Subject: Bench arm for our film-application trainer

We build training benches for technical colleges and need a small bench arm driven by three electric rod actuators. It presses a soft pad against an upright panel and smooths protective film down it. Students should see how each actuator moves its joint, and staff should be able to replace worn parts with hand tools and a small press. We expect to build 60 a year.

The panel's face stands about 235 mm in front of the front pair of bench holes. The pad has to stay square to it from 350 mm down to 180 mm above the bench, press with 40 N, and make that pass in 5 seconds or less. We run one panel a minute. The arm must also carry 1 kg at the pad.

It bolts to our bench from below through four M6 holes, 102 mm apart front to back and 26 mm apart across. From 100 mm above the bench upwards it works between two fixtures 70 mm apart. One person lifts it on and off, so keep it under 5 kg.

The supply is 12 V, 10 A, and our controller stands apart. It needs to know where each axis is. An axis must stop at the ends of its travel even if our software doesn't stop it, and the arm should stay where it is when power is off. The room is dry, with some dust and film scraps.

This is a mid-priced product: it must feel solid, but it is not a precision robot. Our shop is a small machine shop with two fitters. We won't pay for moulds or casting dies; one cheap tool is acceptable.

**Design reasoning**

**What the pad asks of the joints**

The pass fixes the loads. At its top the pad is about 0.33 m above a low shoulder pin and 0.32 m ahead of it. I allow 20 N of drag with the 40 N of pressure, so the shoulder needs 40 × 0.33 + 20 × 0.32 = 19.6 N m. The 1 kg load asks less. At 400 mm of level reach it gives 3.9 N m, and 3 kg of moving arm taken at half that reach adds 5.9 N m.

With levers of about 60 mm, 20 N m is 330 N at the rod. I rate all three actuators at 500 N and 10 mm/s, with one head design and three lengths.

**Fitting the links round the actuators**

The boom is 326 mm from shoulder to elbow, the stick 222 mm, and the pad's face lies 115 mm beyond the wrist. Everything moves in one plane, and the motors lie beside their tubes in that plane, because the fixtures leave only 70 mm of width.

The shoulder actuator stands in front of the boom, with its foot pin 61 mm from the shoulder. A straight boom would be simplest to mill, but at the upper rod pin its front face would come within 4 mm of the pin's centre, and the rod's eye has a 9 mm radius. So the boom leans back for its first 65 mm of height and then runs upright, 33 mm behind the shoulder. That leaves 17 mm from pin to face. The elbow actuator stands behind the boom and pushes a 60 mm tail on the stick.

For the wrist I first try the rod straight on the tool's 40 mm lever. With the pad curled fully down, the line from the actuator's rear pin to that lever passes on the wrong side of the wrist pin, so the rod would have gone through dead centre. A four-bar avoids this: a 58 mm rocker pair, a 66 mm coupler pair and a 28 mm fixed side on the stick. It gives 90 degrees.

The levers are 58, 60 and 42 mm in the upright pose and fall to 44, 37 and 21 mm at the far ends. At 500 N the weakest torques are therefore 22, 18 and 10 N m.

Boom and stick are 20 mm deep and 28 mm wide, milled from 6061-T6, with forks cut into them; the boom widens to 40 mm for those at shoulder and elbow. The stick is weakest in its tail, where two 4.8 mm cheeks carry everything: 2 × 4.8 × 20² / 6 = 640 mm³. If both actuators stall on fresh grease at 1,060 N and their moments add, that section sees about 1,060 × (46 + 17) = 67 N m, or 104 MPa. The alloy yields above 240 MPa. Rockers and couplers are laser-cut from 4.76 mm plate, with their holes finished afterwards.

**Eleven pivots that must not bind**

A bolt through a fork would pull the cheeks onto the eye. In the forks, a 10 mm steel sleeve slides through the near cheek and stops against the far one. It stands 0.2 mm proud, so the M6 bolt clamps the sleeve and not the fork. Flanged polymer bushes turn on it. An actuator eye has two bushes, each 5 mm long with its flange, so 1,060 N gives about 11 MPa. The shoulder and elbow get 10 mm bushes because they take the side loads. Between the loose rocker and coupler plates, the plates clamp directly on the sleeve's ends.

**The actuator**

At +17 degrees the shoulder's pins are only 186 mm apart. My closed length there is 175 mm with the motor beside the tube; a 50 mm motor in line would not fit.

The motor is a 12 V brushed type giving 35 mN m at 4,000 rpm and 2 A. Three spur stages, 14:38, 14:38 and 15:41, reduce it 20.1 to 1. A 3 mm lead then gives 4,000 / 20.1 × 3 / 60 = 9.9 mm/s. Without losses the thrust would be 2π × 0.035 × 20.1 / 0.003 = 1,470 N, so 500 N needs 34% overall, which a sliding trapezoidal screw and three gear pairs should give. A ball screw would be more efficient, but it would run back under load and need a brake.

With the current limited to 2.8 A, I expect 750 N on a dry screw and up to 1,060 N on a greased one. Two 708 angular-contact bearings, back to back, take it both ways against about 4 kN of static capacity.

The bronze nut has three lobes that slide in the cover tube and stop it turning. That long shaped bore can't sensibly be milled, so the tube is where I spend the one tool: an extrusion die whose profile serves all three lengths. A year needs only (90 + 123 + 140) mm × 60 = 21 m, so one press run will sit on the shelf for years.

Gear cases and covers are milled, since casting dies are ruled out. Gears are hobbed; the pinion shafts and the output wheel are case-hardened, and the intermediate wheels are brass. Sensor housings, lids and wire guards are printed in PA12.

**Knowing and ending the travel**

A 14-pole magnet on each motor's rear shaft turns over two Hall latches. At 28 counts a turn that is about 190 counts per millimetre of rod. The count is lost with the power, so the arm homes inward at low current: elbow, wrist, then shoulder.

Two microswitches in each tube cut the motor's own current, and a diode across each lets it run back. The switch opens 1.3 mm past the range. The motor then coasts, so polyurethane buffers wait about 4.5 mm past it. The elbow's outer buffer stands at 2.5 mm, to keep the stick off the shoulder actuator.

**Leads, assembly and service**

Each actuator has a motor lead and a shielded sensor lead. All six are tied to the boom and leave at the foot with plugs. Inside the gear case a printed guard keeps the cores off the gears, and the motor has its own connector there.

Each actuator is built and tested alone. Bearings and motor go into the case, then the sensor module, screw, switch strip and tube, and last the gears and cover. Then boom, stick and tool go onto the foot, with their actuators. The arm stands over the foot's holes, so they are tapped M6 and the bolts come up from below. The shoulder and elbow actuators come off again with two pivot bolts each. So does the wrist's, whose rocker plates then swing clear of the sleeve. The ties round the leads are cut and replaced. Threads that need locking get a grade that tools undo.

The pad is 52 mm TPU on an M8 screw, whose head lies 1.2 mm below the working face.

**Check against the brief**

- Square pass, 350 to 180 mm at 235 mm: met. Shoulder, elbow and wrist go from 2, −7, 44 to 16, 34, −11 degrees, and the pad's centre goes from 368 to 174 mm.
- 5 s: met by calculation, about 4.5 s. The elbow's rod sets the pace in the upper part and the wrist's in the lower, 45 mm of rod travel together.
- 40 N: the torque is there, 19.6 N m against at least 22 at the shoulder. The elbow needs about 7 of 18 and the wrist 2.3 of 10. Nothing measures the pressure itself and no spring backs the pad, so how steadily it holds is to be tested. Before that, the pad's give at 40 N has to be worked out against the path's error; if the give is smaller, the pad needs a sprung mount.
- 1 kg: met, 9.8 N m against 22. The elbow needs about 6 of 18 and the wrist 1.1 of 10.
- One panel a minute: met. The cycle moves for about 16 s, or 27%; the motors are rated for 30%.
- 70 mm gap: met with the leads as tied, about 59 mm; how far they bulge in motion is to be tested.
- Bench holes: met, 102 × 26 mm, M6.
- Under 5 kg: 4.5 kg estimated with leads; to be weighed.
- 12 V, 10 A: met at the rating, 3 × 2 A. Three axes stalled together draw 8.4 A.
- Position and end stops: provided; switch points and coasting to be tested.
- Holding without power: to be tested. There is no brake, only friction in screw, gears and brushes, and fresh grease lowers it. The thread's slope is 3 / (π × 8.5) = 0.11, and a greased screw's friction can fall below that, which leaves the rest to gears and brushes. If the arm creeps, the motors need brakes.
- Service with hand tools and a press: met if a soldering iron counts as a hand tool, since limit switches and sensor leads are soldered. The buyer has yet to say whether it does.
- Students' view: each rod slides in the open and pushes its own link. How much the fixtures hide depends on their outer sizes, still to be asked for.
- Price: not costed. The extrusion die needs a quote, since only a cheap tool is allowed.

Some weak spots stay open. The nut's 0.1 mm of play at the shoulder alone becomes up to 1.3 mm at the pad (0.1 × 568 / 44), and the other two axes add theirs, so whether the arm feels solid is to be tested; if it doesn't, the nuts must have their play taken up. With the elbow past 49 degrees and the wrist past 63, the pad can touch the shoulder actuator, and only a controller rule prevents it. The wrist's outer switch and buffer must move inward until the two can't meet; the pass needs only 44 degrees there. The linkage can pinch fingers, and here the design misses: before release the bench needs a clear guard round arm, fixtures and panel, with a door switch that cuts the motors' current. The brief gives the gap between the fixtures and the panel's distance, but not their outer sizes, so those come first. Then I have to work out the guard's clearance to the arm's full sweep, how a panel goes in and out each minute, how the arm lifts out, and whether friction alone holds the arm while a hand is inside. The model below doesn't have the guard yet. The actuators have a wiper and a gasket against dust and film scraps, but breathe at the tube's ends and round the motor and carry no sealing grade, so what gets in is to be tested.

design.py (build123d, millimetres) builds the pieces and their assembly, and ends with product, the parts list, where each made piece names the folder of its shop programs. Its other words: bodies: what moves as one, the first standing still; joins: how the copies of a body hold; joints: a tree, each at 0 in the pose drawn; loops: pins that close a linkage; couples: gears, screws, belts and cables; followers: pushed along until they touch; cables: drawn only; order: each copy with the way it comes from, and how far; show: about six seconds of the product at work; stands: false if it is held, hung or bolted down; mounted: what a wall, door or bench holds; yearly: how many are made in a year; spec: the ratings, loads, sizes and flows of such a product; drives: what moves each axis; tools: tool points with their payload. Part 1 of 3:

FILE: design.py
"""Bench arm with three electric rod actuators: foot, boom, stick, and a pressing pad on a four-bar."""

import cmath
import math
from collections import namedtuple

from build123d import *


UP = (Align.CENTER, Align.CENTER, Align.MIN)
DOWN = (Align.CENTER, Align.CENTER, Align.MAX)
EDGE = 0.5  # broken edges and lead-ins
FINE_EDGE = 0.3
M3_CLEAR = 3.4

# ---------------------------------------------------------------- links
BAR = 20  # depth of boom and stick
BAR_W = 28
SLOT_W = 18.4  # narrow forks: an eye, two bush flanges and their end play
FORK_W = 40  # the boom's wide forks
FORK_GAP = 30.4  # a bar, two bush flanges and their end play
EYE_W = 16
INSIDE_R = 4.5
SLOT_R = 62.5  # roots of the wide forks
SLOT_SIDE = 24  # centre of that root, off the bar's axis
BOLT_HOLE = 6.2
LEAD_IN = 0.4  # on the inner edges of every fork
BUSH_BORE, BUSH_OD, BUSH_L, MAIN_BUSH_L, BUSH_FLANGE, BUSH_T = 10, 12, 5, 10, 18, 1
# A fork's sleeve slides in through the near cheek and stops on the far one, against which its bolt clamps it: no cheek is drawn in.
# The head's washer bears on the sleeve's proud end. The bolts are tightened to 7 N m: 6 kN, or 160 MPa on a sleeve's ends
SLEEVE_D, SLEEVE_SEAT, SLEEVE_BORE, SLEEVE_PROUD = 9.97, 10, 6.1, 0.2
SHORT_L, LONG_L = (BAR_W + SLOT_W) / 2 + SLEEVE_PROUD, (FORK_W + FORK_GAP) / 2 + SLEEVE_PROUD

FOOT_X = (-90, 30)  # front end
FOOT_W, FOOT_T, FOOT_R = 50, 10, 6
FOOT_HOLES_X, FOOT_HOLE_Y, FOOT_THREAD = (-81, 21), 13, 6  # tapped M6: the bolts come up through the bench, clear of the arm
PIN_H = 24
FOOT_SPAN = 61  # shoulder to the rear pin of its actuator
FOOT_SLOT_Z = 12

BOOM_SET, BOOM_RISE, LEG_ANGLE = 33, 324, 27
BOOM_FRONT_PIN, BOOM_REAR_PIN = (6, 192), (69, 87)
TOP_RAMP, LEG_RAMP = (50, 70), (24, 38)  # from the fork's pin
TOP_SLOT_DEPTH, LEG_SLOT_DEPTH = 52, 20
LUG_ROOT = 5  # the lugs' slots end this far off the bar

STICK_L, TAIL_L, ROCKER_BASE = 222, 60, 28
STICK_TOP_PIN, STICK_TOP_R = (58, 46), 9
TAIL_BULGE, TAIL_BULGE_R = (79, 12), 24
NOSE_SLOT = 38
TAIL_SLOT = (16, 42)  # the slanted root, at the bar's underside and at its top

PLATE_T = 4.76
ROCKER_L, ROCKER_W, ROCKER_BOW = 58, 18, 10
COUPLER_L, COUPLER_W = 66, 16
TOOL_LEVER, TOOL_L, TOOL_W, TOOL_RISE = 40, 57, 17, 39
STEM_D, STEM_L = 15, 22
PAD_D, PAD_T, PAD_AT, PAD_R = 52, 18, 97, 4
PAD_RECESS, PAD_RECESS_H = 32, 2
# the pad's screw runs through the stem into the tool link; the jam nut, at 12 N m, clamps the stem with 8 kN, which holds 19 N m of bending
PAD_SCREW, PAD_SCREW_L, PAD_HOLE, PAD_WELL, PAD_WELL_H = 8, 60, 9.7, 14, 9
SPACER_D, SPACER_BORE, SPACER_EDGE, SPACER_L = 10, 8.2, 0.2, PAD_T - PAD_WELL_H - PAD_RECESS_H - 0.2  # screw and nut clamp this sleeve and squeeze the pad by 0.2

# ---------------------------------------------------------------- actuator: z from the rear pin along the rod, x toward the motor
CASE_X, CASE_W, CASE_R, CASE_END_R, CASE_WALL = (-15.5, 50.5), 38, 3, 17.5, 2
COVER_Z, SEAM_Z, CASE_Z = 14, 28, 63
GASKET_T, GASKET_W, STEP_H, STEP_W = 0.5, 1, 0.4, 1.1  # the cover closes metal to metal and squeezes the gasket in its step by 20%
COVER_FLOOR, CASE_FLOOR, ROOM_R, ROOM_FILLET = 19, 41, 7.5, 2.5
MOTOR_X, MOTOR_Z, MOTOR_D, MOTOR_L = 33, 46, 31, 50  # can length
MOTOR_BOSS, MOTOR_SHAFT, MOTOR_SCREW_Y, BRUSH_X = 10, 3.17, 9.5, 9
PLUG_WAY, PLUG_WAY_L, PLUG_WAY_W = (42.4, 2), 10, 5.2  # the motor's leads and their plug pass the floor here
MOTOR_BORE, MOTOR_PILOT = MOTOR_D + 0.3, MOTOR_BOSS + 0.03
COVER_SCREWS = [(x, y) for x in (-4, MOTOR_X) for y in (-16, 16)]
COVER_TAP_L, BOSS_R = 8, 3.2
DOWELS, DOWEL_D, DOWEL_L, DOWEL_DEPTH = [(-13.2, 16.7), (46.3, -6)], 2, 8, 4.5
BEARING_D, BEARING_BORE, BEARING_W, BEARING_RELIEF, SCREW_PASS = 22, 8, 7, 19, 12  # two 708 A back to back, 4 kN of static thrust each way
BEARING_SLIP, BEARING_NIP = 0.01, 0.3  # the pair slides into its seat and onto its journal, and stands proud, so that the retainer clamps it
BEARING_SEAT, BEARING_FACE = BEARING_D + BEARING_SLIP, CASE_FLOOR - BEARING_NIP
BEARING_Z = BEARING_FACE + 2 * BEARING_W
RELIEF_Z, M3_CORE, M3_RUN_OUT = BEARING_Z + 1, 2.5, 1.5
DOWEL_SEAT_L, DOWEL_SLIP = DOWEL_DEPTH + 0.6, DOWEL_D + 0.03
RETAINER_T, RETAINER_R, RETAINER_EAR = 2.28, 11.8, 3.2
RETAINER_SCREWS = [(3, s * 13.6) for s in (-1, 1)]
HEAD_WELL, HEAD_WELL_Z = 10, 17
REAR_EYE_R = 9
GROMMET_ANGLE, NOTCH_W, NOTCH_H, ELBOW_OUT, ELBOW_D, ELBOW_L = 45, 7, 8, 6, 9, 9
WIRE_WAY, WIRE_HOLE = (9.9, 10.5), 5.2

# the wire guard walls the cores and the motor's connector off from the gears
GUARD_T, GUARD_PLAY, GUARD_NOTCH = 1.2, 0.2, 3.4
DUCT_X, DUCT_Y, DUCT_Z, DUCT_STEP = (6.3, 18, 21, 38), (6.9, 5.1), 33, 38.2
TRAY_X, TRAY_Z = 26.6, 31.5
SOCKET_X, SOCKET_Y, SOCKET_W, SOCKET_H, SOCKET_L, SOCKET_PITCH = 33.5, 1, 8.2, 5, 9, 2.5
INNER_PLUG_W, INNER_PLUG_H, INNER_PLUG_L, INNER_PLUG_IN = 7, 3.8, 8, 4

# three spur stages, 20.1 to 1
FAST_M, FAST_PINION, FAST_WHEEL = 0.5, 14, 38
SLOW_M, SLOW_PINION, SLOW_WHEEL = 0.6, 15, 41
SHIFT, BACKLASH, PRESSURE = 0.3, 0.04, 20
SECOND_ANGLE = 20.5
FAST_SPAN, SLOW_SPAN = FAST_M * (FAST_PINION + FAST_WHEEL) / 2, SLOW_M * (SLOW_PINION + SLOW_WHEEL) / 2
PINION_BORE, OUTPUT_BORE, BORE_EDGE, KEYWAY_TO = MOTOR_SHAFT - 0.02, BEARING_BORE + 0.02, 0.2, 5
JOURNAL_D, JOURNAL_L, SEAT_D, PRESS, SHAFT_BODY = 2.98, 3.5, 5, 0.03, 4.8
GEAR_BUSH_OD, GEAR_BUSH_FLANGE, GEAR_BUSH_T, GEAR_BUSH_L, GEAR_BUSH_DEPTH = 6, 9, 1.5, 4, 3.6
SHAFT_Z = (COVER_FLOOR + GEAR_BUSH_T + 0.2, CASE_FLOOR - GEAR_BUSH_T - 0.2)  # 0.2 of end play each way
WHEEL_T, FIRST_WHEEL_Z, SECOND_WHEEL_Z, FIRST_TEETH_L = 4, 33, 28, 5.5
SECOND_TEETH_Z = SHAFT_Z[0] + EDGE  # a plain collar, not the teeth, runs on the bush's flange
PINION_Z, PINION_L = 32.5, 5
OUTPUT_Z, OUTPUT_T, HUB_D, HUB_EDGE, HUB_ROOT = 21.2, 6, 13, 0.8, 0.6  # the chamfered hub bears on the bearing's inner ring only
KEY_W, KEY_L, KEY_Z, KEY_SHAFT = 2, 8, 35.5, 1.2  # DIN 6885

# lead screw Tr10x3 and its nut
SCREW_D, LEAD, SCREW_CORE, NUT_CORE, NUT_MAJOR, FLANK, GROOVE_ROOT = 10, 3, 6.5, 7, 10.5, 30, 1.02  # 0.1 of axial play
RUN_OUT_L, RUN_OUT_D, NUT_THREAD_L, NUT_CLEAR = 5, 6.4, 12, 10.6
JOURNAL_Z, WHEEL_SCREW, WHEEL_CORE, WHEEL_TAP_L, WHEEL_DRILL_L, WHEEL_WASHER_T = OUTPUT_Z + 0.3, 4, 3.3, 8.5, 10.5, 1  # the journal ends short, so that the washer clamps the wheel
SCREW_THREAD_Z, SCREW_CHAMFER, STOP_TAP_L, STOP_DRILL_L = 64, 1.5, 9, 10.5
BUFFER_D, BUFFER_L, STOP_WASHER_T = 9, 4.4, 0.8  # the end stop, which enters the nut's counterbore
REAR_BUFFER_D, REAR_BUFFER_BORE, REAR_BUFFER_L, REAR_BUFFER_SEAT, REAR_BUFFER_IN = 17, 11, 8, 16.8, 3  # the inner stop, pressed into the case
NUT_L, SPIGOT_L, ROD_THREAD, ROD_PITCH, RELIEF_D, RELIEF_L = 17, 16, 14, 1, 12.6, 1.6
LOBE_R, LOBE_W, NUT_FLAT, LOBE_FILLET = 12.2, 13.1, 7.3, 2.5
ROD_D, ROD_BORE, ROD_TAP_L = 18, 13, 17.5
LOCK_GAP, LOCK_L, ROD_FLATS, ROD_FLAT_L = 2, 4, 16, 6  # the lock ring and the rod's spanner flats stay inside the tube
EYE_NECK, EYE_TIP, EYE_FLAT, EYE_CHAMFER = 12, 9, 9.5, 2

TUBE_X, TUBE_W, TUBE_SLANT, TUBE_R, TUBE_WALL = (-14, 17), 28, 6, 4, 1.6
PORT, PORT_BOSS, PORT_D, PORT_SLIT, PORT_TAP_L = 9.7, 3, 2.5, 1.2, 9
PORTS = [(-PORT, -PORT), (-PORT, PORT), (PORT, -PORT)]
PILOT_R, PILOT_L, PILOT_T, PILOT_H = 12.25, 10, 2.4, 2  # three pads that centre and clock the tube
NOSE_L, NOSE_PROUD, NOSE_BORE = 10, 0.5, 18.2
WIPER_CORD, WIPER_GROOVE, WIPER_W, WIPER_Z = 1.5, 20.5, 2, 7
TUBE_L = {"Shoulder": 90, "Elbow": 123, "Wrist": 140}
# Past each end of an axis's range its switch opens after 1.3 +-1.15, the motor coasts unbraked, and the nut meets its buffer after 4.5,
# before dead centre and before the axis's own links meet. The elbow's outer buffer stands closer, to keep the stick off the shoulder's actuator
TRIP, OVERRUN, ELBOW_OVERRUN = 1.3, 4.5, 2.5

# limit switch strip
BOARD_T = 1.6
STRIP_X, STRIP_Y, STRIP_W, STRIP_SLOT, STRIP_IN = 12.2, 6.8, 6, 1.8, 3
LEDGE_X, LEDGE_GAP = 13.8, 0.1  # the strip leans on a ledge of the tube when a switch is pressed
PIN_HOLE, STRIP_WIRES = 1.4, (40.5, 44, 47.5, 51)  # the lead's two cores, then the motor's

# sealed long-stroke switch, its heights taken from the board
SWITCH_L, SWITCH_T, SWITCH_H = 13.3, 5.3, 6.5
SWITCH_FREE, SWITCH_OPERATE, SWITCH_STOP = 10.6, 9.8, 8.4  # it opens within 0.2 of its operating height
PLUNGER_X, PLUNGER_D, PLUNGER_L, BOOT_D, BOOT_H = -4, 1.8, 6, 3.6, 1.4
SWITCH_TX, SWITCH_TERM_W, SWITCH_TERM_L, SWITCH_TERM_T = [-5.08, 0, 5.08], 0.9, 3.5, 0.5  # common, open, closed

# The nut's cam holds a plunger 0.6 under the lowest operating height and 0.6 over its stop; the nut's play, the board and the tube take 0.46 of that.
# Its flat is longer than the overrun, so a switch stays open up to the buffer
CAM_X, CAM_HEIGHT, CAM_RISE, CAM_RAMP = 13.8, 9, 2, 3.5
CAM_Y = STRIP_Y + LEDGE_GAP - BOARD_T - CAM_HEIGHT
CAM_Z = (CAM_RAMP, NUT_L - CAM_RAMP)
CAM_SLOPE = math.atan2(CAM_RISE, CAM_RAMP)
CAM_REACH = (SWITCH_OPERATE - CAM_HEIGHT) / math.tan(CAM_SLOPE) + PLUNGER_D / 2 * math.tan(CAM_SLOPE / 2)  # from the flat to the plunger, as the switch opens

# the end stop's shoulder screw
STOP_D = 4  # shoulder diameter, h8
STOP_L = 6  # shoulder length, +0.25 / 0
STOP_M = 3  # thread, major diameter
STOP_PITCH = 0.5  # thread pitch
STOP_B = 7  # thread length below the shoulder, neck included
STOP_NECK = 2.2  # neck diameter between thread and shoulder
STOP_NECKW = 1.5  # neck length, without thread
STOP_RELIEF = 1  # grinding relief under the head, where the shoulder doesn't guide
STOP_HEAD = 7  # head diameter
STOP_K = 3  # head height
STOP_HEX = 2  # hexagon socket, across flats
STOP_SOCKET = 1.5  # socket depth

# sensor module on the motor's back
MODULE_X, MODULE_R, MODULE_WALL, MODULE_Z, LID_T = (17.4, 51), 8, 1.7, 108, 2
SKIRT_Z, BAND_Z, BAND_PROUD, BAND_X, SKIRT_OPEN_X = 67, 73, 1, 21, 22.5
BAND_RIB, BAND_GROOVE = 3.5, 0.6
POST, POST_L, POST_EAR, POST_TAP_L = (18.3, 14.2), 30, 3.7, 7.5
DECK_Z, LID_SCREW, LID_BOSS, LID_PILOT_HOLE = 98.3, (45.3, 13.3), 4.4, 1.7
HOOD_W, HOOD_OUT, HOOD_Z = 9, 9.5, 93
HALL_X, HALL_W, HALL_R, HALL_BORE, HALL_HOLE = (22.4, 48.8), 33.6, 5, 7, 2.4
HALL_WIRES, HALL_WIRE_Y, HALL_WIRE_HOLE = [MOTOR_X + 2 * k - 3 for k in range(4)], -14.5, 0.7
MAGNET_D, MAGNET_T, MAGNET_Z = 20, 3, 102
MAGNET_HUB, MAGNET_HUB_L, MAGNET_BORE, MAGNET_CAP = 6, 3, MOTOR_SHAFT - 0.04, 1  # its blind hub is pushed home on the shaft's end, and pulls off again
MOUNT_W, MOUNT_H, MOUNT_Z = 18, 3, 82.5
MOTOR_LEAD, SENSOR_LEAD, CORE, MOTOR_CORE, SIGNAL_CORE = 5, 4.6, 1.8, 1.5, 0.8  # cores of 0.75, 0.5 and 0.14 mm2
TIE_W, TIE_T = 3.6, 1
TIE_Z, LEG_TIE = (124, 288), 42  # from the shoulder

RANGE = {"Shoulder": [-28, 17], "Elbow": [-26, 52], "Wrist": [-20, 70]}  # positive lowers the pad
THRUST, PEAK_THRUST, ROD_SPEED = 500, 750, 10  # N, N, mm/s


# ---------------------------------------------------------------- worked-out places, as complex numbers
def polar(length, angle):
    return cmath.rect(length, math.radians(angle))


def heading(a, b):
    return math.degrees(cmath.phase(b - a))


def xy(p):
    return (p.real, p.imag)


def apex(a, from_a, b, from_b):
    """The third corner of a triangle, to the right of the way from a to b."""
    base = abs(b - a)
    along = (from_a**2 - from_b**2 + base**2) / (2 * base)
    return a + (b - a) / base * complex(along, -math.sqrt(from_a**2 - along**2))


KNEE = complex(BOOM_SET, BOOM_SET / math.tan(math.radians(LEG_ANGLE)))
SHOULDER = complex(0, PIN_H)
ELBOW = SHOULDER + complex(BOOM_SET, BOOM_RISE)
WRIST = ELBOW - STICK_L
ROCKER_PIN = WRIST + ROCKER_BASE
LEVER_PIN = WRIST + polar(TOOL_LEVER, 180 - TOOL_RISE)
KNUCKLE = apex(ROCKER_PIN, ROCKER_L, LEVER_PIN, COUPLER_L)
AXES = ["Shoulder", "Elbow", "Wrist"]
REAR_PIN = {"Shoulder": SHOULDER - FOOT_SPAN, "Elbow": SHOULDER + complex(*BOOM_REAR_PIN), "Wrist": ELBOW + complex(*STICK_TOP_PIN)}
ROD_PIN = {"Shoulder": SHOULDER + complex(*BOOM_FRONT_PIN), "Elbow": ELBOW + TAIL_L, "Wrist": KNUCKLE}
MOTOR_SIDE = {"Shoulder": 90, "Elbow": -90, "Wrist": -90}
CLOSED = {a: CASE_Z + TUBE_L[a] + NOSE_L + EYE_NECK for a in AXES}


def rod_out(axis, angle):
    """How far an actuator stands out of its closed length with its axis at this angle."""
    pivot, pin = {"Shoulder": (SHOULDER, ROD_PIN["Shoulder"]), "Elbow": (ELBOW, ROD_PIN["Elbow"]), "Wrist": (WRIST, LEVER_PIN)}[axis]
    moved = pivot + (pin - pivot) * polar(1, angle)
    return abs((apex(ROCKER_PIN, ROCKER_L, moved, COUPLER_L) if axis == "Wrist" else moved) - REAR_PIN[axis]) - CLOSED[axis]


OUT = {a: rod_out(a, 0) for a in AXES}
TRAVEL = {a: sorted(rod_out(a, angle) for angle in RANGE[a]) for a in AXES}
INNER_STOP = {a: round(TRAVEL[a][0] - OVERRUN) for a in AXES}
OUTER_STOP = {a: round(TRAVEL[a][1] + OVERRUN) for a in AXES} | {"Elbow": round(TRAVEL["Elbow"][1] + ELBOW_OVERRUN, 1)}
STROKE = {a: OUTER_STOP[a] - INNER_STOP[a] for a in AXES}  # from buffer to buffer
STOP_Z = CASE_Z - REAR_BUFFER_IN + REAR_BUFFER_L
NUT_Z = {a: STOP_Z - INNER_STOP[a] for a in AXES}  # at the closed length
ROD_START = NUT_L + LOCK_GAP + LOCK_L
ROD_L = {a: CLOSED[a] - EYE_NECK - NUT_Z[a] - ROD_START for a in AXES}
SCREW_TIP = {a: STOP_Z + NUT_THREAD_L + STROKE[a] for a in AXES}
STRIP_L = {a: TUBE_L[a] + 2 * STRIP_IN - 0.4 for a in AXES}
STRIP_Z = CASE_Z - STRIP_IN + 0.2
SWITCH_AT = {a: [round(NUT_Z[a] + out + z + s * (TRIP + CAM_REACH) - PLUNGER_X - STRIP_Z, 1) for out, z, s in zip(TRAVEL[a], CAM_Z, (-1, 1))] for a in AXES}
SECOND = polar(SLOW_SPAN, SECOND_ANGLE)
FIRST = apex(SECOND, FAST_SPAN, MOTOR_X, FAST_SPAN)
BENCH_BOLTS = [(x, s * FOOT_HOLE_Y) for x in FOOT_HOLES_X for s in (-1, 1)]
GEAR_AXLES = [xy(FIRST), xy(SECOND)]
POSTS = [(POST[0], s * POST[1]) for s in (-1, 1)]
LID_SCREWS = [(LID_SCREW[0], s * LID_SCREW[1]) for s in (-1, 1)]
MOTOR_SCREWS = [(MOTOR_X, s * MOTOR_SCREW_Y) for s in (-1, 1)]
GROMMET = Pos(CASE_X[1] - CASE_END_R, CASE_W / 2 - CASE_END_R, SEAM_Z) * Rot(0, 0, GROMMET_ANGLE)
SENSOR_Y = -CASE_W / 2 - MOUNT_H - SENSOR_LEAD / 2
LEG = Rot(0, 0, 90 - LEG_ANGLE)


# ---------------------------------------------------------------- shared sketches and features
def level(z):
    return Plane.XY.offset(z)


def near(items, *points):
    return [min(items, key=lambda v: (v.center() - Vector(p)).length) for p in points]


def bore(plane, places, d, depth, lead=0.0, through=False):
    """Cutters for holes that go down from a plane, with a lead-in at the mouth, and at the far end if they go through."""
    r = d / 2
    wall = [(r + lead, 0), (r, -lead)] if lead else [(r, 0)]
    wall += [(r, lead - depth), (r + lead, -depth)] if through and lead else [(r, -depth)]
    with BuildPart(mode=Mode.PRIVATE) as cutter:
        with BuildSketch(Plane.XZ):
            Polygon((0, 0), *wall, (0, -depth), align=None)
        revolve(axis=Axis.Z)
    return [plane.location * Pos(p) * cutter.part for p in places]


def fork_holes(plane, places, width):
    """Cutters for a fork of this width: the sleeve's seat in the near cheek, the bolt's hole in the far one."""
    return bore(plane, places, BOLT_HOLE, width, FINE_EDGE, True) + bore(plane, places, SLEEVE_SEAT, width / 2, FINE_EDGE)


def round_ends(*ends):
    """Patches over the round ends of forks, each given by its pin and the way that it points."""
    with BuildSketch(mode=Mode.PRIVATE) as mouths:
        with Locations(*[Location(pin, way) for pin, way in ends]):
            Rectangle(BAR / 2 + 1, BAR + 2, align=(Align.MIN, Align.CENTER))
    return mouths.sketch


def fork_lead_ins(outline, mouths, gap):
    """Cutters for the inner edges of two cheeks, where their outline lies within the mouths."""
    with BuildPart(mode=Mode.PRIVATE) as cheek:
        extrude(level(gap / 2) * outline, amount=2 * LEAD_IN)
        chamfer(cheek.edges().group_by(Axis.Z)[0], LEAD_IN)
    with BuildPart(mode=Mode.PRIVATE) as cutter:
        extrude(level(gap / 2) * mouths, amount=LEAD_IN)
        add(cheek.part, mode=Mode.SUBTRACT)
    return [cutter.part, cutter.part.mirror(Plane.XY)]


def under(z):
    """The plane at z, seen from below; its places are given by flip()."""
    return Plane((0, 0, z), x_dir=(1, 0, 0), z_dir=(0, 0, -1))


def flip(places):
    return [(x, -y) for x, y in places]


def turned(points):
    """Half section of a turned piece from (radius, z) corners."""
    with BuildSketch(Plane.XZ, mode=Mode.PRIVATE) as half:
        Polygon(*points, align=None)
    return half.sketch


def ring_section(outer, inner, z0, z1, edge=0.0):
    ro, ri = outer / 2, inner / 2
    if not edge:
        return turned([(ri, z0), (ro, z0), (ro, z1), (ri, z1)])
    return turned([(ri + edge, z0), (ro - edge, z0), (ro, z0 + edge), (ro, z1 - edge), (ro - edge, z1), (ri + edge, z1), (ri, z1 - edge), (ri, z0 + edge)])


def tip_d(module, teeth, shift):
    return module * (teeth + 2 + 2 * shift)


def gear_outline(module, teeth, shift):
    """Involute spur teeth, the first one on +x."""
    alpha = math.radians(PRESSURE)
    base, tip = module * teeth / 2 * math.cos(alpha), tip_d(module, teeth, shift) / 2
    root = tip - 2.25 * module
    start = max(base, root)

    def flank(r, side, k=0):
        roll = math.acos(min(base / r, 1))
        half = (math.pi / 2 + 2 * shift * math.tan(alpha) - BACKLASH / module) / teeth + math.tan(alpha) - alpha - math.tan(roll) + roll
        return xy(cmath.rect(r, 2 * math.pi * k / teeth + side * half))

    with BuildLine(mode=Mode.PRIVATE) as tooth:
        for side in (-1, 1):
            ThreePointArc(flank(start, side), flank((start + tip) / 2, side), flank(tip, side))
            if root < start:
                Line(flank(root, side), flank(start, side))
        RadiusArc(flank(tip, -1), flank(tip, 1), -tip)
        RadiusArc(flank(root, 1), flank(root, -1, 1), -root)
    with BuildSketch(mode=Mode.PRIVATE) as outline:
        make_face([edge.rotate(Axis.Z, 360 * k / teeth) for k in range(teeth) for edge in tooth.edges()])
    return outline.sketch


def case_outline(inset=0.0, corner=CASE_R):
    with BuildSketch(mode=Mode.PRIVATE) as outline:
        with Locations((sum(CASE_X) / 2, 0)):
            Rectangle(CASE_X[1] - CASE_X[0] - 2 * inset, CASE_W - 2 * inset)
        fillet(outline.vertices().group_by(Axis.X)[-1], CASE_END_R - inset)
        fillet(outline.vertices().group_by(Axis.X)[0], corner)
    return outline.sketch


def gear_room(grow=0.0):
    """Inside of case and cover, round the bosses of four screws and a dowel."""
    bosses = [*COVER_SCREWS, DOWELS[1]]
    with BuildSketch(mode=Mode.PRIVATE) as room:
        add(case_outline(CASE_WALL, ROOM_R))
        with Locations(*bosses):
            Circle(BOSS_R, mode=Mode.SUBTRACT)
        offset(amount=-ROOM_FILLET)
        offset(amount=ROOM_FILLET + grow)  # in and out again rounds the corners
    return room.sketch


def plug_way():
    with BuildSketch(mode=Mode.PRIVATE) as way:
        with Locations(PLUG_WAY):
            SlotOverall(PLUG_WAY_L, PLUG_WAY_W, rotation=90)
    return way.sketch


def duct_outline(inset=0.0):
    """The cores' way along the case's wall, past the pinion and the second shaft."""
    (x0, x1, x2, x3), (y0, y1), end = DUCT_X, DUCT_Y, 2 * CASE_W
    with BuildSketch(mode=Mode.PRIVATE) as duct:
        Polygon((x0, CASE_W), (x0, y0), (x1, y0), (x2, y1), (x3, y1), (x3, -CASE_W), (end, -CASE_W), (end, CASE_W), align=None)
        if inset:
            offset(amount=-inset)
        with Locations(xy(SECOND)):
            Circle(GUARD_NOTCH + inset, mode=Mode.SUBTRACT)
    return duct.sketch


def tube_outline(grow=0.0):
    x0, x1, y = TUBE_X[0] - grow, TUBE_X[1] + grow, TUBE_W / 2 + grow
    slant = TUBE_SLANT + grow * (2 - math.sqrt(2))
    with BuildSketch(mode=Mode.PRIVATE) as outline:
        Polygon((x0, -y), (x1 - slant, -y), (x1, slant - y), (x1, y - slant), (x1 - slant, y), (x0, y), align=None)
        fillet(outline.vertices(), TUBE_R + grow)
    return outline.sketch


def tube_inside():
    """The nut's way, the switch channel with its ledge, and three open screw ports."""
    with BuildSketch(mode=Mode.PRIVATE) as inside:
        add(tube_outline(-TUBE_WALL))
        with Locations((LEDGE_X, STRIP_Y + LEDGE_GAP)):
            Rectangle(TUBE_SLANT, TUBE_SLANT, align=(Align.MIN, Align.MIN), mode=Mode.SUBTRACT)
        for x, y in PORTS:
            with Locations((x + math.copysign(PORT_BOSS, x), y + math.copysign(PORT_BOSS, y))):
                RectangleRounded(4 * PORT_BOSS, 4 * PORT_BOSS, PORT_BOSS, mode=Mode.SUBTRACT)
        for x, y in PORTS:
            with Locations((x, y)):
                Circle(PORT_D / 2)
                Rectangle(PORT_BOSS + 1, PORT_SLIT, rotation=heading(complex(x, y), 0), align=(Align.MIN, Align.CENTER))
    return inside.sketch


def pilot_pads():
    with BuildSketch(mode=Mode.PRIVATE) as pads:
        with PolarLocations(PILOT_R - PILOT_T / 2, 3, start_angle=90, angular_range=270):
            SlotOverall(PILOT_L, PILOT_T, rotation=90)
    return pads.sketch


def strip_slot():
    with BuildSketch(mode=Mode.PRIVATE) as slot:
        with Locations((STRIP_X, STRIP_Y - BOARD_T / 2)):
            SlotCenterToCenter(STRIP_W - 0.4, STRIP_SLOT)
    return slot.sketch


def nut_outline():
    """Three lobes that slide in the tube, and the stock for the switch cam."""
    r, w, cam_y = LOBE_R, LOBE_W / 2, CAM_Y + EDGE
    with BuildSketch(mode=Mode.PRIVATE) as outline:
        Polygon((-r, -w), (-w, -w), (-w, -r), (w, -r), (w, -w), (CAM_X, -w), (CAM_X, cam_y), (NUT_FLAT, cam_y), (NUT_FLAT, r), (-w, r), (-w, w), (-r, w), align=None)
        fillet(near(outline.vertices(), (-w, -w), (w, -w), (-w, w), (NUT_FLAT, cam_y)), LOBE_FILLET)
        fillet(near(outline.vertices(), (-r, -w), (-w, -r), (w, -r), (CAM_X, -w), (NUT_FLAT, r), (-w, r), (-r, w)), 1)
    return outline.sketch


def module_outline(inset=0.0):
    with BuildSketch(mode=Mode.PRIVATE) as outline:
        with Locations((sum(MODULE_X) / 2, 0)):
            Rectangle(MODULE_X[1] - MODULE_X[0] - 2 * inset, CASE_W - 2 * inset)
        fillet(outline.vertices().group_by(Axis.X)[-1], MODULE_R - inset)
    return outline.sketch


def module_ears():
    with BuildSketch(mode=Mode.PRIVATE) as ears:
        for x, y in POSTS:
            with Locations((x, math.copysign((CASE_W / 2 + POST[1] - POST_EAR) / 2, y))):
                RectangleRounded(2 * POST_EAR, CASE_W / 2 - POST[1] + POST_EAR, 2)
    return ears.sketch


def module_hood(inset=0.0):
    with BuildSketch(mode=Mode.PRIVATE) as hood:
        with Locations((MOTOR_X, -CASE_W / 2)):
            SlotOverall(2 * (HOOD_OUT - inset), HOOD_W - 2 * inset, rotation=90)
        with Locations((MOTOR_X, -CASE_W / 2 + 2 * inset + 0.5)):
            Rectangle(2 * HOOD_W, 2 * HOOD_OUT, align=(Align.CENTER, Align.MIN), mode=Mode.SUBTRACT)
    return hood.sketch


def foot_outline():
    with BuildSketch(mode=Mode.PRIVATE) as outline:
        with Locations((sum(FOOT_X) / 2, 0)):
            RectangleRounded(FOOT_X[1] - FOOT_X[0], FOOT_W, FOOT_R)
    return outline.sketch


def foot_lugs():
    """The foot's side view, above its plate."""
    with BuildSketch(mode=Mode.PRIVATE) as lugs:
        with Locations((0, PIN_H), (-FOOT_SPAN, PIN_H)):
            Circle(BAR / 2)
            Rectangle(BAR, PIN_H - FOOT_T, align=(Align.CENTER, Align.MAX))
    return lugs.sketch


def boom_outline():
    half, front, rear = BAR / 2, BOOM_FRONT_PIN, BOOM_REAR_PIN
    with BuildSketch(mode=Mode.PRIVATE) as outline:
        for a, b in [(0j, KNEE), (KNEE, ELBOW - SHOULDER), (complex(*front), complex(BOOM_SET - 1, front[1])), (complex(BOOM_SET + 1, rear[1]), complex(*rear))]:
            SlotCenterPoint(xy((a + b) / 2), xy(b), BAR)
        corners = [(BOOM_SET - half, front[1] + s * half) for s in (-1, 1)] + [(BOOM_SET + half, rear[1] + s * half) for s in (-1, 1)]
        fillet(near(outline.vertices(), *corners), INSIDE_R)
        fillet(near(outline.vertices(), (BOOM_SET - half, KNEE.imag + half * math.tan(math.radians(LEG_ANGLE / 2)))), BAR)
    return outline.sketch


def fork_roots():
    """Centres of the arcs in which the boom's two wide slots end: at the elbow, then at the shoulder."""
    reach = math.sqrt(SLOT_R**2 - (SLOT_SIDE - BAR / 2) ** 2)
    return [complex(BOOM_SET - SLOT_SIDE, BOOM_RISE - TOP_SLOT_DEPTH + reach), polar(LEG_SLOT_DEPTH - SLOT_R, 90 - LEG_ANGLE)]


def stick_outline():
    half, top, tail, bulge = BAR / 2, complex(*STICK_TOP_PIN), complex(TAIL_L), complex(*TAIL_BULGE)

    def touch(centre, r, side):
        return centre + polar(r, heading(centre, bulge) + side * math.degrees(math.acos(r / abs(bulge - centre))))

    upper, lower, root = touch(top, STICK_TOP_R, 1), touch(tail, half, -1), (top.real - STICK_TOP_R, half)
    with BuildSketch(mode=Mode.PRIVATE) as outline:
        with BuildLine():
            Line((-STICK_L, -half), (TAIL_L, -half))
            RadiusArc((TAIL_L, -half), xy(lower), -half)
            Polyline(xy(lower), TAIL_BULGE, xy(upper))
            ThreePointArc(xy(upper), xy(top + STICK_TOP_R * 1j), xy(top - STICK_TOP_R))
            Polyline(xy(top - STICK_TOP_R), root, (-STICK_L, half))
            ThreePointArc((-STICK_L, half), (-STICK_L - half, 0), (-STICK_L, -half))
        make_face()
        fillet(near(outline.vertices(), TAIL_BULGE), TAIL_BULGE_R)
        fillet(near(outline.vertices(), root), INSIDE_R)
    return outline.sketch


def tool_outline():
    with BuildSketch(mode=Mode.PRIVATE) as outline:
        Circle(TOOL_W / 2)
        Rectangle(TOOL_L, TOOL_W, align=(Align.MIN, Align.CENTER))
        chamfer(outline.vertices().group_by(Axis.X)[-1], 1)
    return outline.sketch


def rocker_outline():
    with BuildSketch(mode=Mode.PRIVATE) as outline:
        with BuildLine(mode=Mode.PRIVATE):
            spine = ThreePointArc((0, 0), (ROCKER_L / 2, -ROCKER_BOW), (ROCKER_L, 0))
        SlotArc(spine, ROCKER_W)
    return outline.sketch


def coupler_outline():
    with BuildSketch(mode=Mode.PRIVATE) as outline:
        SlotCenterPoint((COUPLER_L / 2, 0), (COUPLER_L, 0), COUPLER_W)
    return outline.sketch


def retainer_outline():
    with BuildSketch(mode=Mode.PRIVATE) as outline:
        Circle(RETAINER_R)
        for x, y in PORTS + RETAINER_SCREWS:
            SlotCenterPoint((x / 2, y / 2), (x, y), 2 * RETAINER_EAR)
    return outline.sketch


def hall_outline():
    with BuildSketch(mode=Mode.PRIVATE) as outline:
        with Locations((sum(HALL_X) / 2, 0)):
            RectangleRounded(HALL_X[1] - HALL_X[0], HALL_W, HALL_R)
    return outline.sketch


def foot_mouth():
    return round_ends(((-FOOT_SPAN, PIN_H), 90))


def boom_mouths():
    """Of the two wide forks, then of the two lugs."""
    return round_ends(((BOOM_SET, BOOM_RISE), 90), ((0, 0), 270 - LEG_ANGLE)), round_ends((BOOM_FRONT_PIN, 180), (BOOM_REAR_PIN, 0))


def stick_mouths():
    """The nose, and the tail from its lower pin round to its upper one."""
    (x, y), reach = STICK_TOP_PIN, TAIL_BULGE[0] + 1
    with BuildSketch(mode=Mode.PRIVATE) as mouths:
        add(round_ends(((-STICK_L, 0), 180)))
        Polygon((TAIL_L, -BAR), (reach, -BAR), (reach, y + BAR), (x - BAR, y + BAR), (x - BAR, y), (TAIL_L, y), align=None)
    return mouths.sketch


# ---------------------------------------------------------------- the arm; links lie flat, their pins along z
def make_foot():
    with BuildPart() as foot:
        extrude(foot_outline(), amount=FOOT_T)
        chamfer(foot.edges().group_by(Axis.Z)[0] + foot.edges().group_by(Axis.Z)[-1], EDGE)
        extrude(Plane.XZ * foot_lugs(), amount=BAR_W / 2, both=True)
        with Locations((-FOOT_SPAN, 0, FOOT_SLOT_Z)):
            Box(2 * BAR, SLOT_W, 2 * BAR, align=UP, mode=Mode.SUBTRACT)
        add([Plane.XZ * cutter for cutter in fork_lead_ins(foot_lugs(), foot_mouth(), SLOT_W)], mode=Mode.SUBTRACT)
        add(bore(level(FOOT_T), BENCH_BOLTS, FOOT_THREAD, FOOT_T, FINE_EDGE, True), mode=Mode.SUBTRACT)
        side = Plane.XZ.offset(BAR_W / 2)
        add(bore(side, [(0, PIN_H)], BUSH_OD, BAR_W, FINE_EDGE, True), mode=Mode.SUBTRACT)
        add(fork_holes(side, [(-FOOT_SPAN, PIN_H)], BAR_W), mode=Mode.SUBTRACT)
    return foot.part


def make_boom():
    wide, slim = FORK_W / 2, BAR_W / 2
    with BuildPart() as boom:
        extrude(boom_outline(), amount=slim, both=True)
        for place, (flat, end) in [(Pos(BOOM_SET, BOOM_RISE) * Rot(0, 0, -90), TOP_RAMP), (LEG, LEG_RAMP)]:  # the bar swells into a fork
            with BuildPart(mode=Mode.PRIVATE) as swell:
                with BuildSketch(Plane.XZ):
                    Polygon((-BAR, -wide), (flat, -wide), (end, -slim), (end, slim), (flat, wide), (-BAR, wide), align=None)
                extrude(amount=BAR / 2, both=True)
                with BuildSketch():
                    SlotCenterPoint((end / 2, 0), (end, 0), BAR)
                extrude(amount=wide, both=True, mode=Mode.INTERSECT)
            add(place * swell.part)
        with Locations(*[xy(p) for p in fork_roots()]):
            Cylinder(SLOT_R, FORK_GAP, mode=Mode.SUBTRACT)
        for side, pin in [(-1, BOOM_FRONT_PIN), (1, BOOM_REAR_PIN)]:
            with Locations((BOOM_SET + side * (BAR / 2 + LUG_ROOT + BAR), pin[1])):
                Box(2 * BAR, 2 * BAR, SLOT_W, mode=Mode.SUBTRACT)
        for mouths, gap in zip(boom_mouths(), (FORK_GAP, SLOT_W)):
            add(fork_lead_ins(boom_outline(), mouths, gap), mode=Mode.SUBTRACT)
        add(fork_holes(level(wide), [(0, 0), (BOOM_SET, BOOM_RISE)], FORK_W), mode=Mode.SUBTRACT)
        add(fork_holes(level(slim), [BOOM_FRONT_PIN, BOOM_REAR_PIN], BAR_W), mode=Mode.SUBTRACT)
    return boom.part


def make_stick():
    half = BAR / 2
    with BuildPart() as stick:
        extrude(stick_outline(), amount=BAR_W / 2, both=True)
        chamfer(stick.edges().group_by(Axis.Z)[0] + stick.edges().group_by(Axis.Z)[-1], EDGE)
        with BuildSketch():
            with Locations((NOSE_SLOT - STICK_L, 0)):
                Rectangle(3 * BAR, 2 * BAR, align=(Align.MAX, Align.CENTER))
            Polygon((TAIL_SLOT[0], -half), (TAIL_SLOT[0], -BAR), (5 * BAR, -BAR), (5 * BAR, 3 * BAR), (TAIL_SLOT[1], 3 * BAR), (TAIL_SLOT[1], half), align=None)
        extrude(amount=SLOT_W / 2, both=True, mode=Mode.SUBTRACT)
        add(fork_lead_ins(stick_outline(), stick_mouths(), SLOT_W), mode=Mode.SUBTRACT)
        face = level(BAR_W / 2)
        add(bore(face, [(0, 0), (ROCKER_BASE - STICK_L, 0)], BUSH_OD, BAR_W, FINE_EDGE, True), mode=Mode.SUBTRACT)
        add(fork_holes(face, [(-STICK_L, 0), (TAIL_L, 0), STICK_TOP_PIN], BAR_W), mode=Mode.SUBTRACT)
    return stick.part


def make_rocker():
    with BuildPart() as rocker:
        extrude(rocker_outline(), amount=PLATE_T)
        add(bore(level(PLATE_T), [(0, 0), (ROCKER_L, 0)], BOLT_HOLE, PLATE_T), mode=Mode.SUBTRACT)
    return rocker.part


def make_coupler():
    with BuildPart() as coupler:
        extrude(coupler_outline(), amount=PLATE_T)
        add(bore(level(PLATE_T), [(0, 0)], BOLT_HOLE, PLATE_T), mode=Mode.SUBTRACT)
        add(bore(level(PLATE_T), [(COUPLER_L, 0)], BUSH_OD, PLATE_T, FINE_EDGE), mode=Mode.SUBTRACT)
    return coupler.part


def make_tool_link():
    with BuildPart() as link:
        extrude(tool_outline(), amount=EYE_W / 2, both=True)
        chamfer(link.edges().group_by(Axis.Z)[0] + link.edges().group_by(Axis.Z)[-1], EDGE)
        add(bore(level(EYE_W / 2), [(0, 0), (TOOL_LEVER, 0)], BUSH_OD, EYE_W, FINE_EDGE, True), mode=Mode.SUBTRACT)
        add(bore(Plane.YZ.offset(TOOL_L), [(0, 0)], PAD_SCREW, TOOL_L - TOOL_LEVER), mode=Mode.SUBTRACT)  # tapped through, between the two bushes
    return link.part


def make_pad():
    with BuildPart() as pad:
        Cylinder(PAD_D / 2, PAD_T, align=UP)
        fillet(pad.edges().filter_by(GeomType.CIRCLE), PAD_R)
        add(bore(under(0), [(0, 0)], PAD_RECESS, PAD_RECESS_H) + bore(under(0), [(0, 0)], PAD_HOLE, PAD_T), mode=Mode.SUBTRACT)
        add(bore(level(PAD_T), [(0, 0)], PAD_WELL, PAD_WELL_H), mode=Mode.SUBTRACT)  # the screw's head lies under the working face
    return pad.part


def plain_sleeve(outer, inner, length, edge=FINE_EDGE):
    with BuildPart() as sleeve:
        r = outer / 2
        revolve(turned([(inner / 2, 0), (r - edge, 0), (r, edge), (r, length - edge), (r - edge, length), (inner / 2, length)]), Axis.Z)
    return sleeve.part


def make_short_sleeve():
    return plain_sleeve(SLEEVE_D, SLEEVE_BORE, SHORT_L)


def make_long_sleeve():
    return plain_sleeve(SLEEVE_D, SLEEVE_BORE, LONG_L)


def make_coupler_sleeve():
    return plain_sleeve(SLEEVE_D, SLEEVE_BORE, SLOT_W)


def make_rocker_sleeve():
    return plain_sleeve(SLEEVE_D, SLEEVE_BORE, FORK_GAP)


def make_pad_sleeve():
    return plain_sleeve(SPACER_D, SPACER_BORE, SPACER_L, SPACER_EDGE)


def make_stem():
    return plain_sleeve(STEM_D, SPACER_BORE, STEM_L, EDGE)


# ---------------------------------------------------------------- the actuators' made pieces
def make_gear_case():
    front, floor, seam = level(CASE_Z), under(CASE_FLOOR), under(SEAM_Z)
    with BuildPart() as case:
        extrude(level(SEAM_Z) * case_outline(), amount=CASE_Z - SEAM_Z)
        chamfer(case.edges().group_by(Axis.Z)[-1], EDGE)
        extrude(level(SEAM_Z) * gear_room(), amount=CASE_FLOOR - SEAM_Z, mode=Mode.SUBTRACT)
        with Locations(GROMMET * Pos(CASE_END_R, 0, 0)):
            Box(4 * CASE_WALL, NOTCH_W, NOTCH_H, align=UP, mode=Mode.SUBTRACT)
        extrude(front * pilot_pads(), amount=PILOT_H)
        extrude(front * strip_slot(), amount=-STRIP_IN, mode=Mode.SUBTRACT)
        add(bore(floor, [(0, 0)], BEARING_SEAT, BEARING_Z - CASE_FLOOR, FINE_EDGE), mode=Mode.SUBTRACT)
        add(bore(floor, [(0, 0)], BEARING_RELIEF, RELIEF_Z - CASE_FLOOR), mode=Mode.SUBTRACT)
        add(bore(front, [(MOTOR_X, 0)], MOTOR_BORE, CASE_Z - MOTOR_Z, FINE_EDGE), mode=Mode.SUBTRACT)
        for places, d in [([(0, 0)], SCREW_PASS), ([(MOTOR_X, 0)], MOTOR_PILOT), (PORTS + MOTOR_SCREWS, M3_CLEAR), ([WIRE_WAY], WIRE_HOLE)]:
            add(bore(front, places, d, CASE_Z - CASE_FLOOR), mode=Mode.SUBTRACT)
        add(bore(front, [(0, 0)], REAR_BUFFER_SEAT, REAR_BUFFER_IN, FINE_EDGE), mode=Mode.SUBTRACT)
        extrude(level(CASE_FLOOR) * plug_way(), amount=MOTOR_Z - CASE_FLOOR, mode=Mode.SUBTRACT)
        add(bore(floor, flip(GEAR_AXLES), GEAR_BUSH_OD, GEAR_BUSH_DEPTH, FINE_EDGE), mode=Mode.SUBTRACT)
        add(bore(seam, flip(DOWELS), DOWEL_D, DOWEL_SEAT_L), mode=Mode.SUBTRACT)
        for plane, places, depth in [(seam, flip(COVER_SCREWS), COVER_TAP_L), (front, POSTS, POST_TAP_L), (floor, flip(RETAINER_SCREWS), POST_TAP_L)]:
            add(bore(plane, places, 3, depth), mode=Mode.SUBTRACT)
            add(bore(plane, places, M3_CORE, depth + M3_RUN_OUT), mode=Mode.SUBTRACT)
    return case.part


def make_gear_cover():
    rim = SEAM_Z
    with BuildPart() as cover:
        extrude(level(COVER_Z) * case_outline(), amount=rim - COVER_Z)
        chamfer(cover.edges().group_by(Axis.Z)[0], 2 * EDGE)
        chamfer(cover.edges().group_by(Axis.Z)[-1], FINE_EDGE)
        with BuildSketch(Plane.XZ):
            Circle(REAR_EYE_R)
            Rectangle(2 * REAR_EYE_R, COVER_Z, align=(Align.CENTER, Align.MIN))
        extrude(amount=EYE_W / 2, both=True)
        extrude(level(COVER_FLOOR) * gear_room(), amount=rim - COVER_FLOOR, mode=Mode.SUBTRACT)
        extrude(level(rim) * gear_room(STEP_W), amount=-STEP_H, mode=Mode.SUBTRACT)
        add(bore(level(COVER_FLOOR), [(0, 0)], HEAD_WELL, COVER_FLOOR - HEAD_WELL_Z), mode=Mode.SUBTRACT)
        add(bore(level(COVER_FLOOR), GEAR_AXLES, GEAR_BUSH_OD, GEAR_BUSH_DEPTH, FINE_EDGE), mode=Mode.SUBTRACT)
        add(bore(level(rim), COVER_SCREWS, M3_CLEAR, rim - COVER_Z), mode=Mode.SUBTRACT)
        add(bore(level(rim), DOWELS, DOWEL_SLIP, DOWEL_DEPTH), mode=Mode.SUBTRACT)
        add(bore(Plane.XZ.offset(EYE_W / 2), [(0, 0)], BUSH_OD, EYE_W, FINE_EDGE, True), mode=Mode.SUBTRACT)
    return cover.part


def make_gasket():
    with BuildPart() as gasket:
        with BuildSketch():
            add(gear_room(GASKET_W))  # it runs inside the screws and dowels
            add(gear_room(), mode=Mode.SUBTRACT)
        extrude(amount=GASKET_T)
    return gasket.part


def make_retainer():
    with BuildPart() as plate:
        extrude(retainer_outline(), amount=RETAINER_T)
        add(bore(level(RETAINER_T), [(0, 0)], BEARING_RELIEF, RETAINER_T) + bore(level(RETAINER_T), PORTS + RETAINER_SCREWS, M3_CLEAR, RETAINER_T), mode=Mode.SUBTRACT)
    return plate.part


def make_wire_guard():
    """A roofed duct and a tray for the connector; the screws' bosses key it, and the cover shuts it in."""
    top, big, past = COVER_FLOOR + GUARD_PLAY, 2 * CASE_W, (Align.MIN, Align.CENTER, Align.MIN)
    with BuildPart() as guard:
        extrude(level(TRAY_Z) * duct_outline(), amount=CASE_FLOOR - TRAY_Z)
        extrude(level(DUCT_Z + GUARD_T) * duct_outline(GUARD_T), amount=big, mode=Mode.SUBTRACT)
        with BuildSketch(level(TRAY_Z)):  # the duct is taller under the tray
            add(duct_outline(GUARD_T))
            with Locations((TRAY_X + GUARD_T, 0)):
                Rectangle(big, big, align=past[:2], mode=Mode.INTERSECT)
        extrude(amount=big, mode=Mode.SUBTRACT)
        with Locations((TRAY_X, 0, DUCT_Z)):
            Box(big, big, big, align=(Align.MAX, Align.CENTER, Align.MAX), mode=Mode.SUBTRACT)  # clears the second wheel
        with Locations((DUCT_X[2], 0, DUCT_STEP)):
            Box(big, big, big, align=(Align.MAX, Align.CENTER, Align.MIN), mode=Mode.SUBTRACT)  # steps over the bush's flange and the retainer
        with Locations((TRAY_X, 0, top)):
            Box(GUARD_T, big, TRAY_Z - top, align=past)
        with Locations((TRAY_X, 0, TRAY_Z - GUARD_T)):
            Box(DUCT_X[3] + GUARD_T - TRAY_X, big, GUARD_T, align=past)
        extrude(gear_room(-GUARD_PLAY), amount=big, mode=Mode.INTERSECT)
    return guard.part


def make_motor_pinion():
    with BuildPart() as pinion:
        extrude(gear_outline(FAST_M, FAST_PINION, SHIFT), amount=PINION_L)
        add(bore(level(PINION_L), [(0, 0)], PINION_BORE, PINION_L, BORE_EDGE, True), mode=Mode.SUBTRACT)
    return pinion.part


def make_gear_wheel():
    with BuildPart() as wheel:
        extrude(gear_outline(FAST_M, FAST_WHEEL, -SHIFT), amount=WHEEL_T)
        add(bore(level(WHEEL_T), [(0, 0)], SEAT_D, WHEEL_T, FINE_EDGE, True), mode=Mode.SUBTRACT)
    return wheel.part


def shaft_profile(teeth_from, wheel_z, teeth_r, stock=0.0):
    """(radius, z) along a pinion shaft: journal, collar, teeth, the wheel's press seat, a relieved body, journal; stock is left for grinding."""
    (z0, z1), j, body, seat, edge = SHAFT_Z, JOURNAL_D / 2 + stock, SHAFT_BODY / 2, (SEAT_D + PRESS) / 2 + stock, BORE_EDGE + stock
    rear = [(j - edge, z0 - JOURNAL_L), (j, z0 - JOURNAL_L + edge), (j, z0), (body, z0), (body, teeth_from)]
    front = [(seat, wheel_z), (seat, wheel_z + WHEEL_T), (body, wheel_z + WHEEL_T + EDGE), (body, z1), (j, z1), (j, z1 + JOURNAL_L - edge), (j - edge, z1 + JOURNAL_L)]
    return rear + [(teeth_r, teeth_from), (teeth_r, wheel_z)] + front


def pinion_shaft(module, teeth, teeth_from, wheel_z):
    profile = shaft_profile(teeth_from, wheel_z, tip_d(module, teeth, SHIFT) / 2 - 2.4 * module)
    with BuildPart() as shaft:
        revolve(turned([(0, profile[0][1]), *profile, (0, profile[-1][1])]), Axis.Z)
        extrude(level(teeth_from) * gear_outline(module, teeth, SHIFT), amount=wheel_z - teeth_from)
    return shaft.part


def make_first_shaft():
    return pinion_shaft(FAST_M, FAST_PINION, FIRST_WHEEL_Z - FIRST_TEETH_L, FIRST_WHEEL_Z)


def make_second_shaft():
    return pinion_shaft(SLOW_M, SLOW_PINION, SECOND_TEETH_Z, SECOND_WHEEL_Z)


def make_output_wheel():
    length = BEARING_FACE - OUTPUT_Z
    with BuildPart() as wheel:
        extrude(gear_outline(SLOW_M, SLOW_WHEEL, -SHIFT), amount=OUTPUT_T)
        Cylinder(HUB_D / 2, length, align=UP)
        chamfer(wheel.edges().group_by(Axis.Z)[-1], HUB_EDGE)
        fillet([e for e in wheel.edges().group_by(Axis.Z)[2] if e.is_closed], HUB_ROOT)
        add(bore(level(length), [(0, 0)], OUTPUT_BORE, length, BORE_EDGE, True), mode=Mode.SUBTRACT)
        Box(KEYWAY_TO, KEY_W, length, align=(Align.MIN, Align.CENTER, Align.MIN), mode=Mode.SUBTRACT)
    return wheel.part


def screw_profile():
    """(radius, z) of the driven end: journal, collar and the thread's run-out."""
    seat, r, collar = (BEARING_BORE - BEARING_SLIP) / 2, SCREW_D / 2, SCREW_THREAD_Z - RUN_OUT_L
    return [(seat - FINE_EDGE, JOURNAL_Z), (seat, JOURNAL_Z + FINE_EDGE), (seat, BEARING_Z), (r, BEARING_Z), (r, collar), (RUN_OUT_D / 2, collar), (RUN_OUT_D / 2, SCREW_THREAD_Z)]


def thread_groove(root, mouth, z_from, z_to):
    """Turns of a right-hand trapezoidal groove between two diameters; it crosses +x at z_from."""
    half = GROOVE_ROOT / 2
    wide = half + abs(mouth - root) / 2 * math.tan(math.radians(FLANK / 2))
    with BuildPart(mode=Mode.PRIVATE) as turn:
        sweep(turned([(root / 2, -half), (mouth / 2, -wide), (mouth / 2, wide), (root / 2, half)]), Helix(LEAD, LEAD, root / 2, mode=Mode.PRIVATE), is_frenet=True)
    return [Pos(0, 0, z_from + k * LEAD) * turn.part for k in range(-1, math.ceil((z_to - z_from) / LEAD) + 1)]

def lead_screw(axis):
    tip = SCREW_TIP[axis]
    with BuildPart() as screw:
        with Locations((0, 0, SCREW_THREAD_Z)):
            Cylinder(SCREW_D / 2, tip - SCREW_THREAD_Z, align=UP)
        chamfer(screw.edges().group_by(Axis.Z)[-1], SCREW_CHAMFER)
        add(thread_groove(SCREW_CORE, SCREW_D + 0.4, SCREW_THREAD_Z, tip), mode=Mode.SUBTRACT)
        revolve(turned([(0, JOURNAL_Z), *screw_profile(), (0, SCREW_THREAD_Z)]), Axis.Z)
        for plane, d, depth in [(level(tip), STOP_M, STOP_TAP_L), (level(tip), M3_CORE, STOP_DRILL_L), (under(JOURNAL_Z), WHEEL_SCREW, WHEEL_TAP_L), (under(JOURNAL_Z), WHEEL_CORE, WHEEL_DRILL_L)]:
            add(bore(plane, [(0, 0)], d, depth), mode=Mode.SUBTRACT)
        with BuildSketch(Plane.YZ.offset(BEARING_BORE / 2 - KEY_SHAFT)):
            with Locations((0, KEY_Z)):
                SlotOverall(KEY_L, KEY_W, rotation=90)
        extrude(amount=KEY_W, mode=Mode.SUBTRACT)
    return screw.part


def make_shoulder_screw():
    return lead_screw("Shoulder")


def make_elbow_screw():
    return lead_screw("Elbow")


def make_wrist_screw():
    return lead_screw("Wrist")


def spigot_profile(z, length):
    """(radius, z) of the fine thread that goes into the rod, from its shoulder at z; a negative length points down."""
    s, r = math.copysign(1, length), ROD_THREAD / 2
    return [(RELIEF_D / 2, z), (RELIEF_D / 2, z + s * RELIEF_L), (r, z + s * RELIEF_L), (r, z + length - s * 0.7), (r - 0.7, z + length)]


def cam_profile():
    """(y, z) along the cam: a ramp, the flat and a ramp."""
    low = CAM_Y - CAM_RISE
    return [(low, 0), (CAM_Y, CAM_Z[0]), (CAM_Y, CAM_Z[1]), (low, NUT_L)]


def make_drive_nut():
    with BuildPart() as nut:
        extrude(nut_outline(), amount=NUT_L)
        with BuildSketch(Plane.YZ.offset(NUT_FLAT)):
            Polygon(*cam_profile(), (LOBE_R, NUT_L), (LOBE_R, 0), align=None)
        extrude(amount=CAM_X, mode=Mode.SUBTRACT)
        revolve(turned([(0, NUT_L), *spigot_profile(NUT_L, SPIGOT_L), (0, NUT_L + SPIGOT_L)]), Axis.Z)
        add(bore(under(0), [(0, 0)], NUT_CORE, NUT_THREAD_L), mode=Mode.SUBTRACT)
        add(bore(level(NUT_L + SPIGOT_L), [(0, 0)], NUT_CLEAR, NUT_L + SPIGOT_L - NUT_THREAD_L), mode=Mode.SUBTRACT)
        add(thread_groove(NUT_MAJOR, NUT_CORE - 0.4, 0, NUT_THREAD_L), mode=Mode.SUBTRACT)  # Tr10x3
    return nut.part


def spanner_flats():
    """What two flats take off the rod's round."""
    with BuildSketch(mode=Mode.PRIVATE) as flats:
        with Locations(*[(0, s * (ROD_FLATS + ROD_D) / 2) for s in (-1, 1)]):
            Rectangle(ROD_D, ROD_D)
    return flats.sketch


def make_lock_ring():
    with BuildPart() as lock:
        Cylinder(ROD_D / 2, LOCK_L, align=UP)
        chamfer(lock.edges().filter_by(GeomType.CIRCLE), FINE_EDGE)
        add(bore(level(LOCK_L), [(0, 0)], ROD_THREAD, LOCK_L), mode=Mode.SUBTRACT)
        extrude(spanner_flats(), amount=LOCK_L, mode=Mode.SUBTRACT)
    return lock.part


def rod(axis):
    length = ROD_L[axis]
    with BuildPart() as tube:
        Cylinder(ROD_D / 2, length, align=UP)
        chamfer(tube.edges().filter_by(GeomType.CIRCLE), FINE_EDGE)
        add(bore(under(0), [(0, 0)], ROD_BORE, length), mode=Mode.SUBTRACT)
        add(bore(under(0), [(0, 0)], ROD_THREAD, ROD_TAP_L) + bore(level(length), [(0, 0)], ROD_THREAD, ROD_TAP_L), mode=Mode.SUBTRACT)
        extrude(spanner_flats(), amount=ROD_FLAT_L, mode=Mode.SUBTRACT)
    return tube.part


def make_shoulder_rod():
    return rod("Shoulder")


def make_elbow_rod():
    return rod("Elbow")


def make_wrist_rod():
    return rod("Wrist")


def eye_profile():
    r = ROD_D / 2
    return [*spigot_profile(-EYE_NECK, -SPIGOT_L)[::-1], (r - FINE_EDGE, -EYE_NECK), (r, FINE_EDGE - EYE_NECK), (r, EYE_TIP - EYE_CHAMFER), (r - EYE_CHAMFER, EYE_TIP)]


def make_rod_eye():
    end = -EYE_NECK - SPIGOT_L
    with BuildPart() as eye:
        revolve(turned([(0, end), *eye_profile(), (0, EYE_TIP)]), Axis.Z)
        with Locations((0, EYE_W, -EYE_FLAT), (0, -EYE_W, -EYE_FLAT)):
            Box(ROD_D, EYE_W, 2 * ROD_D, align=UP, mode=Mode.SUBTRACT)
        add(bore(Plane.XZ.offset(EYE_W / 2), [(0, 0)], BUSH_OD, EYE_W, FINE_EDGE, True), mode=Mode.SUBTRACT)
    return eye.part


def cover_tube(axis):
    length = TUBE_L[axis]
    with BuildPart() as tube:
        with BuildSketch():
            add(tube_outline())
            add(tube_inside(), mode=Mode.SUBTRACT)
        extrude(amount=length)
        add(bore(under(0), flip(PORTS), 3, PORT_TAP_L) + bore(level(length), PORTS, 3, PORT_TAP_L), mode=Mode.SUBTRACT)
    return tube.part


def make_shoulder_tube():
    return cover_tube("Shoulder")


def make_elbow_tube():
    return cover_tube("Elbow")


def make_wrist_tube():
    return cover_tube("Wrist")


def make_nose_cap():
    with BuildPart() as cap:
        extrude(tube_outline(NOSE_PROUD), amount=NOSE_L)
        chamfer(cap.edges().group_by(Axis.Z)[-1], EDGE)
        extrude(pilot_pads(), amount=-PILOT_H)
        extrude(strip_slot(), amount=STRIP_IN, mode=Mode.SUBTRACT)
        add(bore(level(NOSE_L), [(0, 0)], NOSE_BORE, NOSE_L, EDGE, True), mode=Mode.SUBTRACT)
        add(bore(level(NOSE_L), PORTS, M3_CLEAR, NOSE_L), mode=Mode.SUBTRACT)
        with Locations((0, 0, WIPER_Z)):
            Cylinder(WIPER_GROOVE / 2, WIPER_W, mode=Mode.SUBTRACT)
    return cap.part


def switch_strip(axis):
    with BuildPart() as strip:
        Box(STRIP_L[axis], STRIP_W, BOARD_T, align=(Align.MIN, Align.CENTER, Align.MIN))
        add(bore(level(BOARD_T), [(x + pin, 0) for x in SWITCH_AT[axis] for pin in SWITCH_TX], PIN_HOLE, BOARD_T), mode=Mode.SUBTRACT)
        add(bore(level(BOARD_T), [(x, 0) for x in STRIP_WIRES], PIN_HOLE, BOARD_T), mode=Mode.SUBTRACT)
    return strip.part


def make_shoulder_strip():
    return switch_strip("Shoulder")


def make_elbow_strip():
    return switch_strip("Elbow")


def make_wrist_strip():
    return switch_strip("Wrist")


def make_hall_board():
    top = level(BOARD_T)
    with BuildPart() as board:
        extrude(hall_outline(), amount=BOARD_T)
        add(bore(top, [(MOTOR_X, 0)], HALL_BORE, BOARD_T) + bore(top, LID_SCREWS, HALL_HOLE, BOARD_T), mode=Mode.SUBTRACT)
        add(bore(top, [(x, HALL_WIRE_Y) for x in HALL_WIRES], HALL_WIRE_HOLE, BOARD_T), mode=Mode.SUBTRACT)
    return board.part
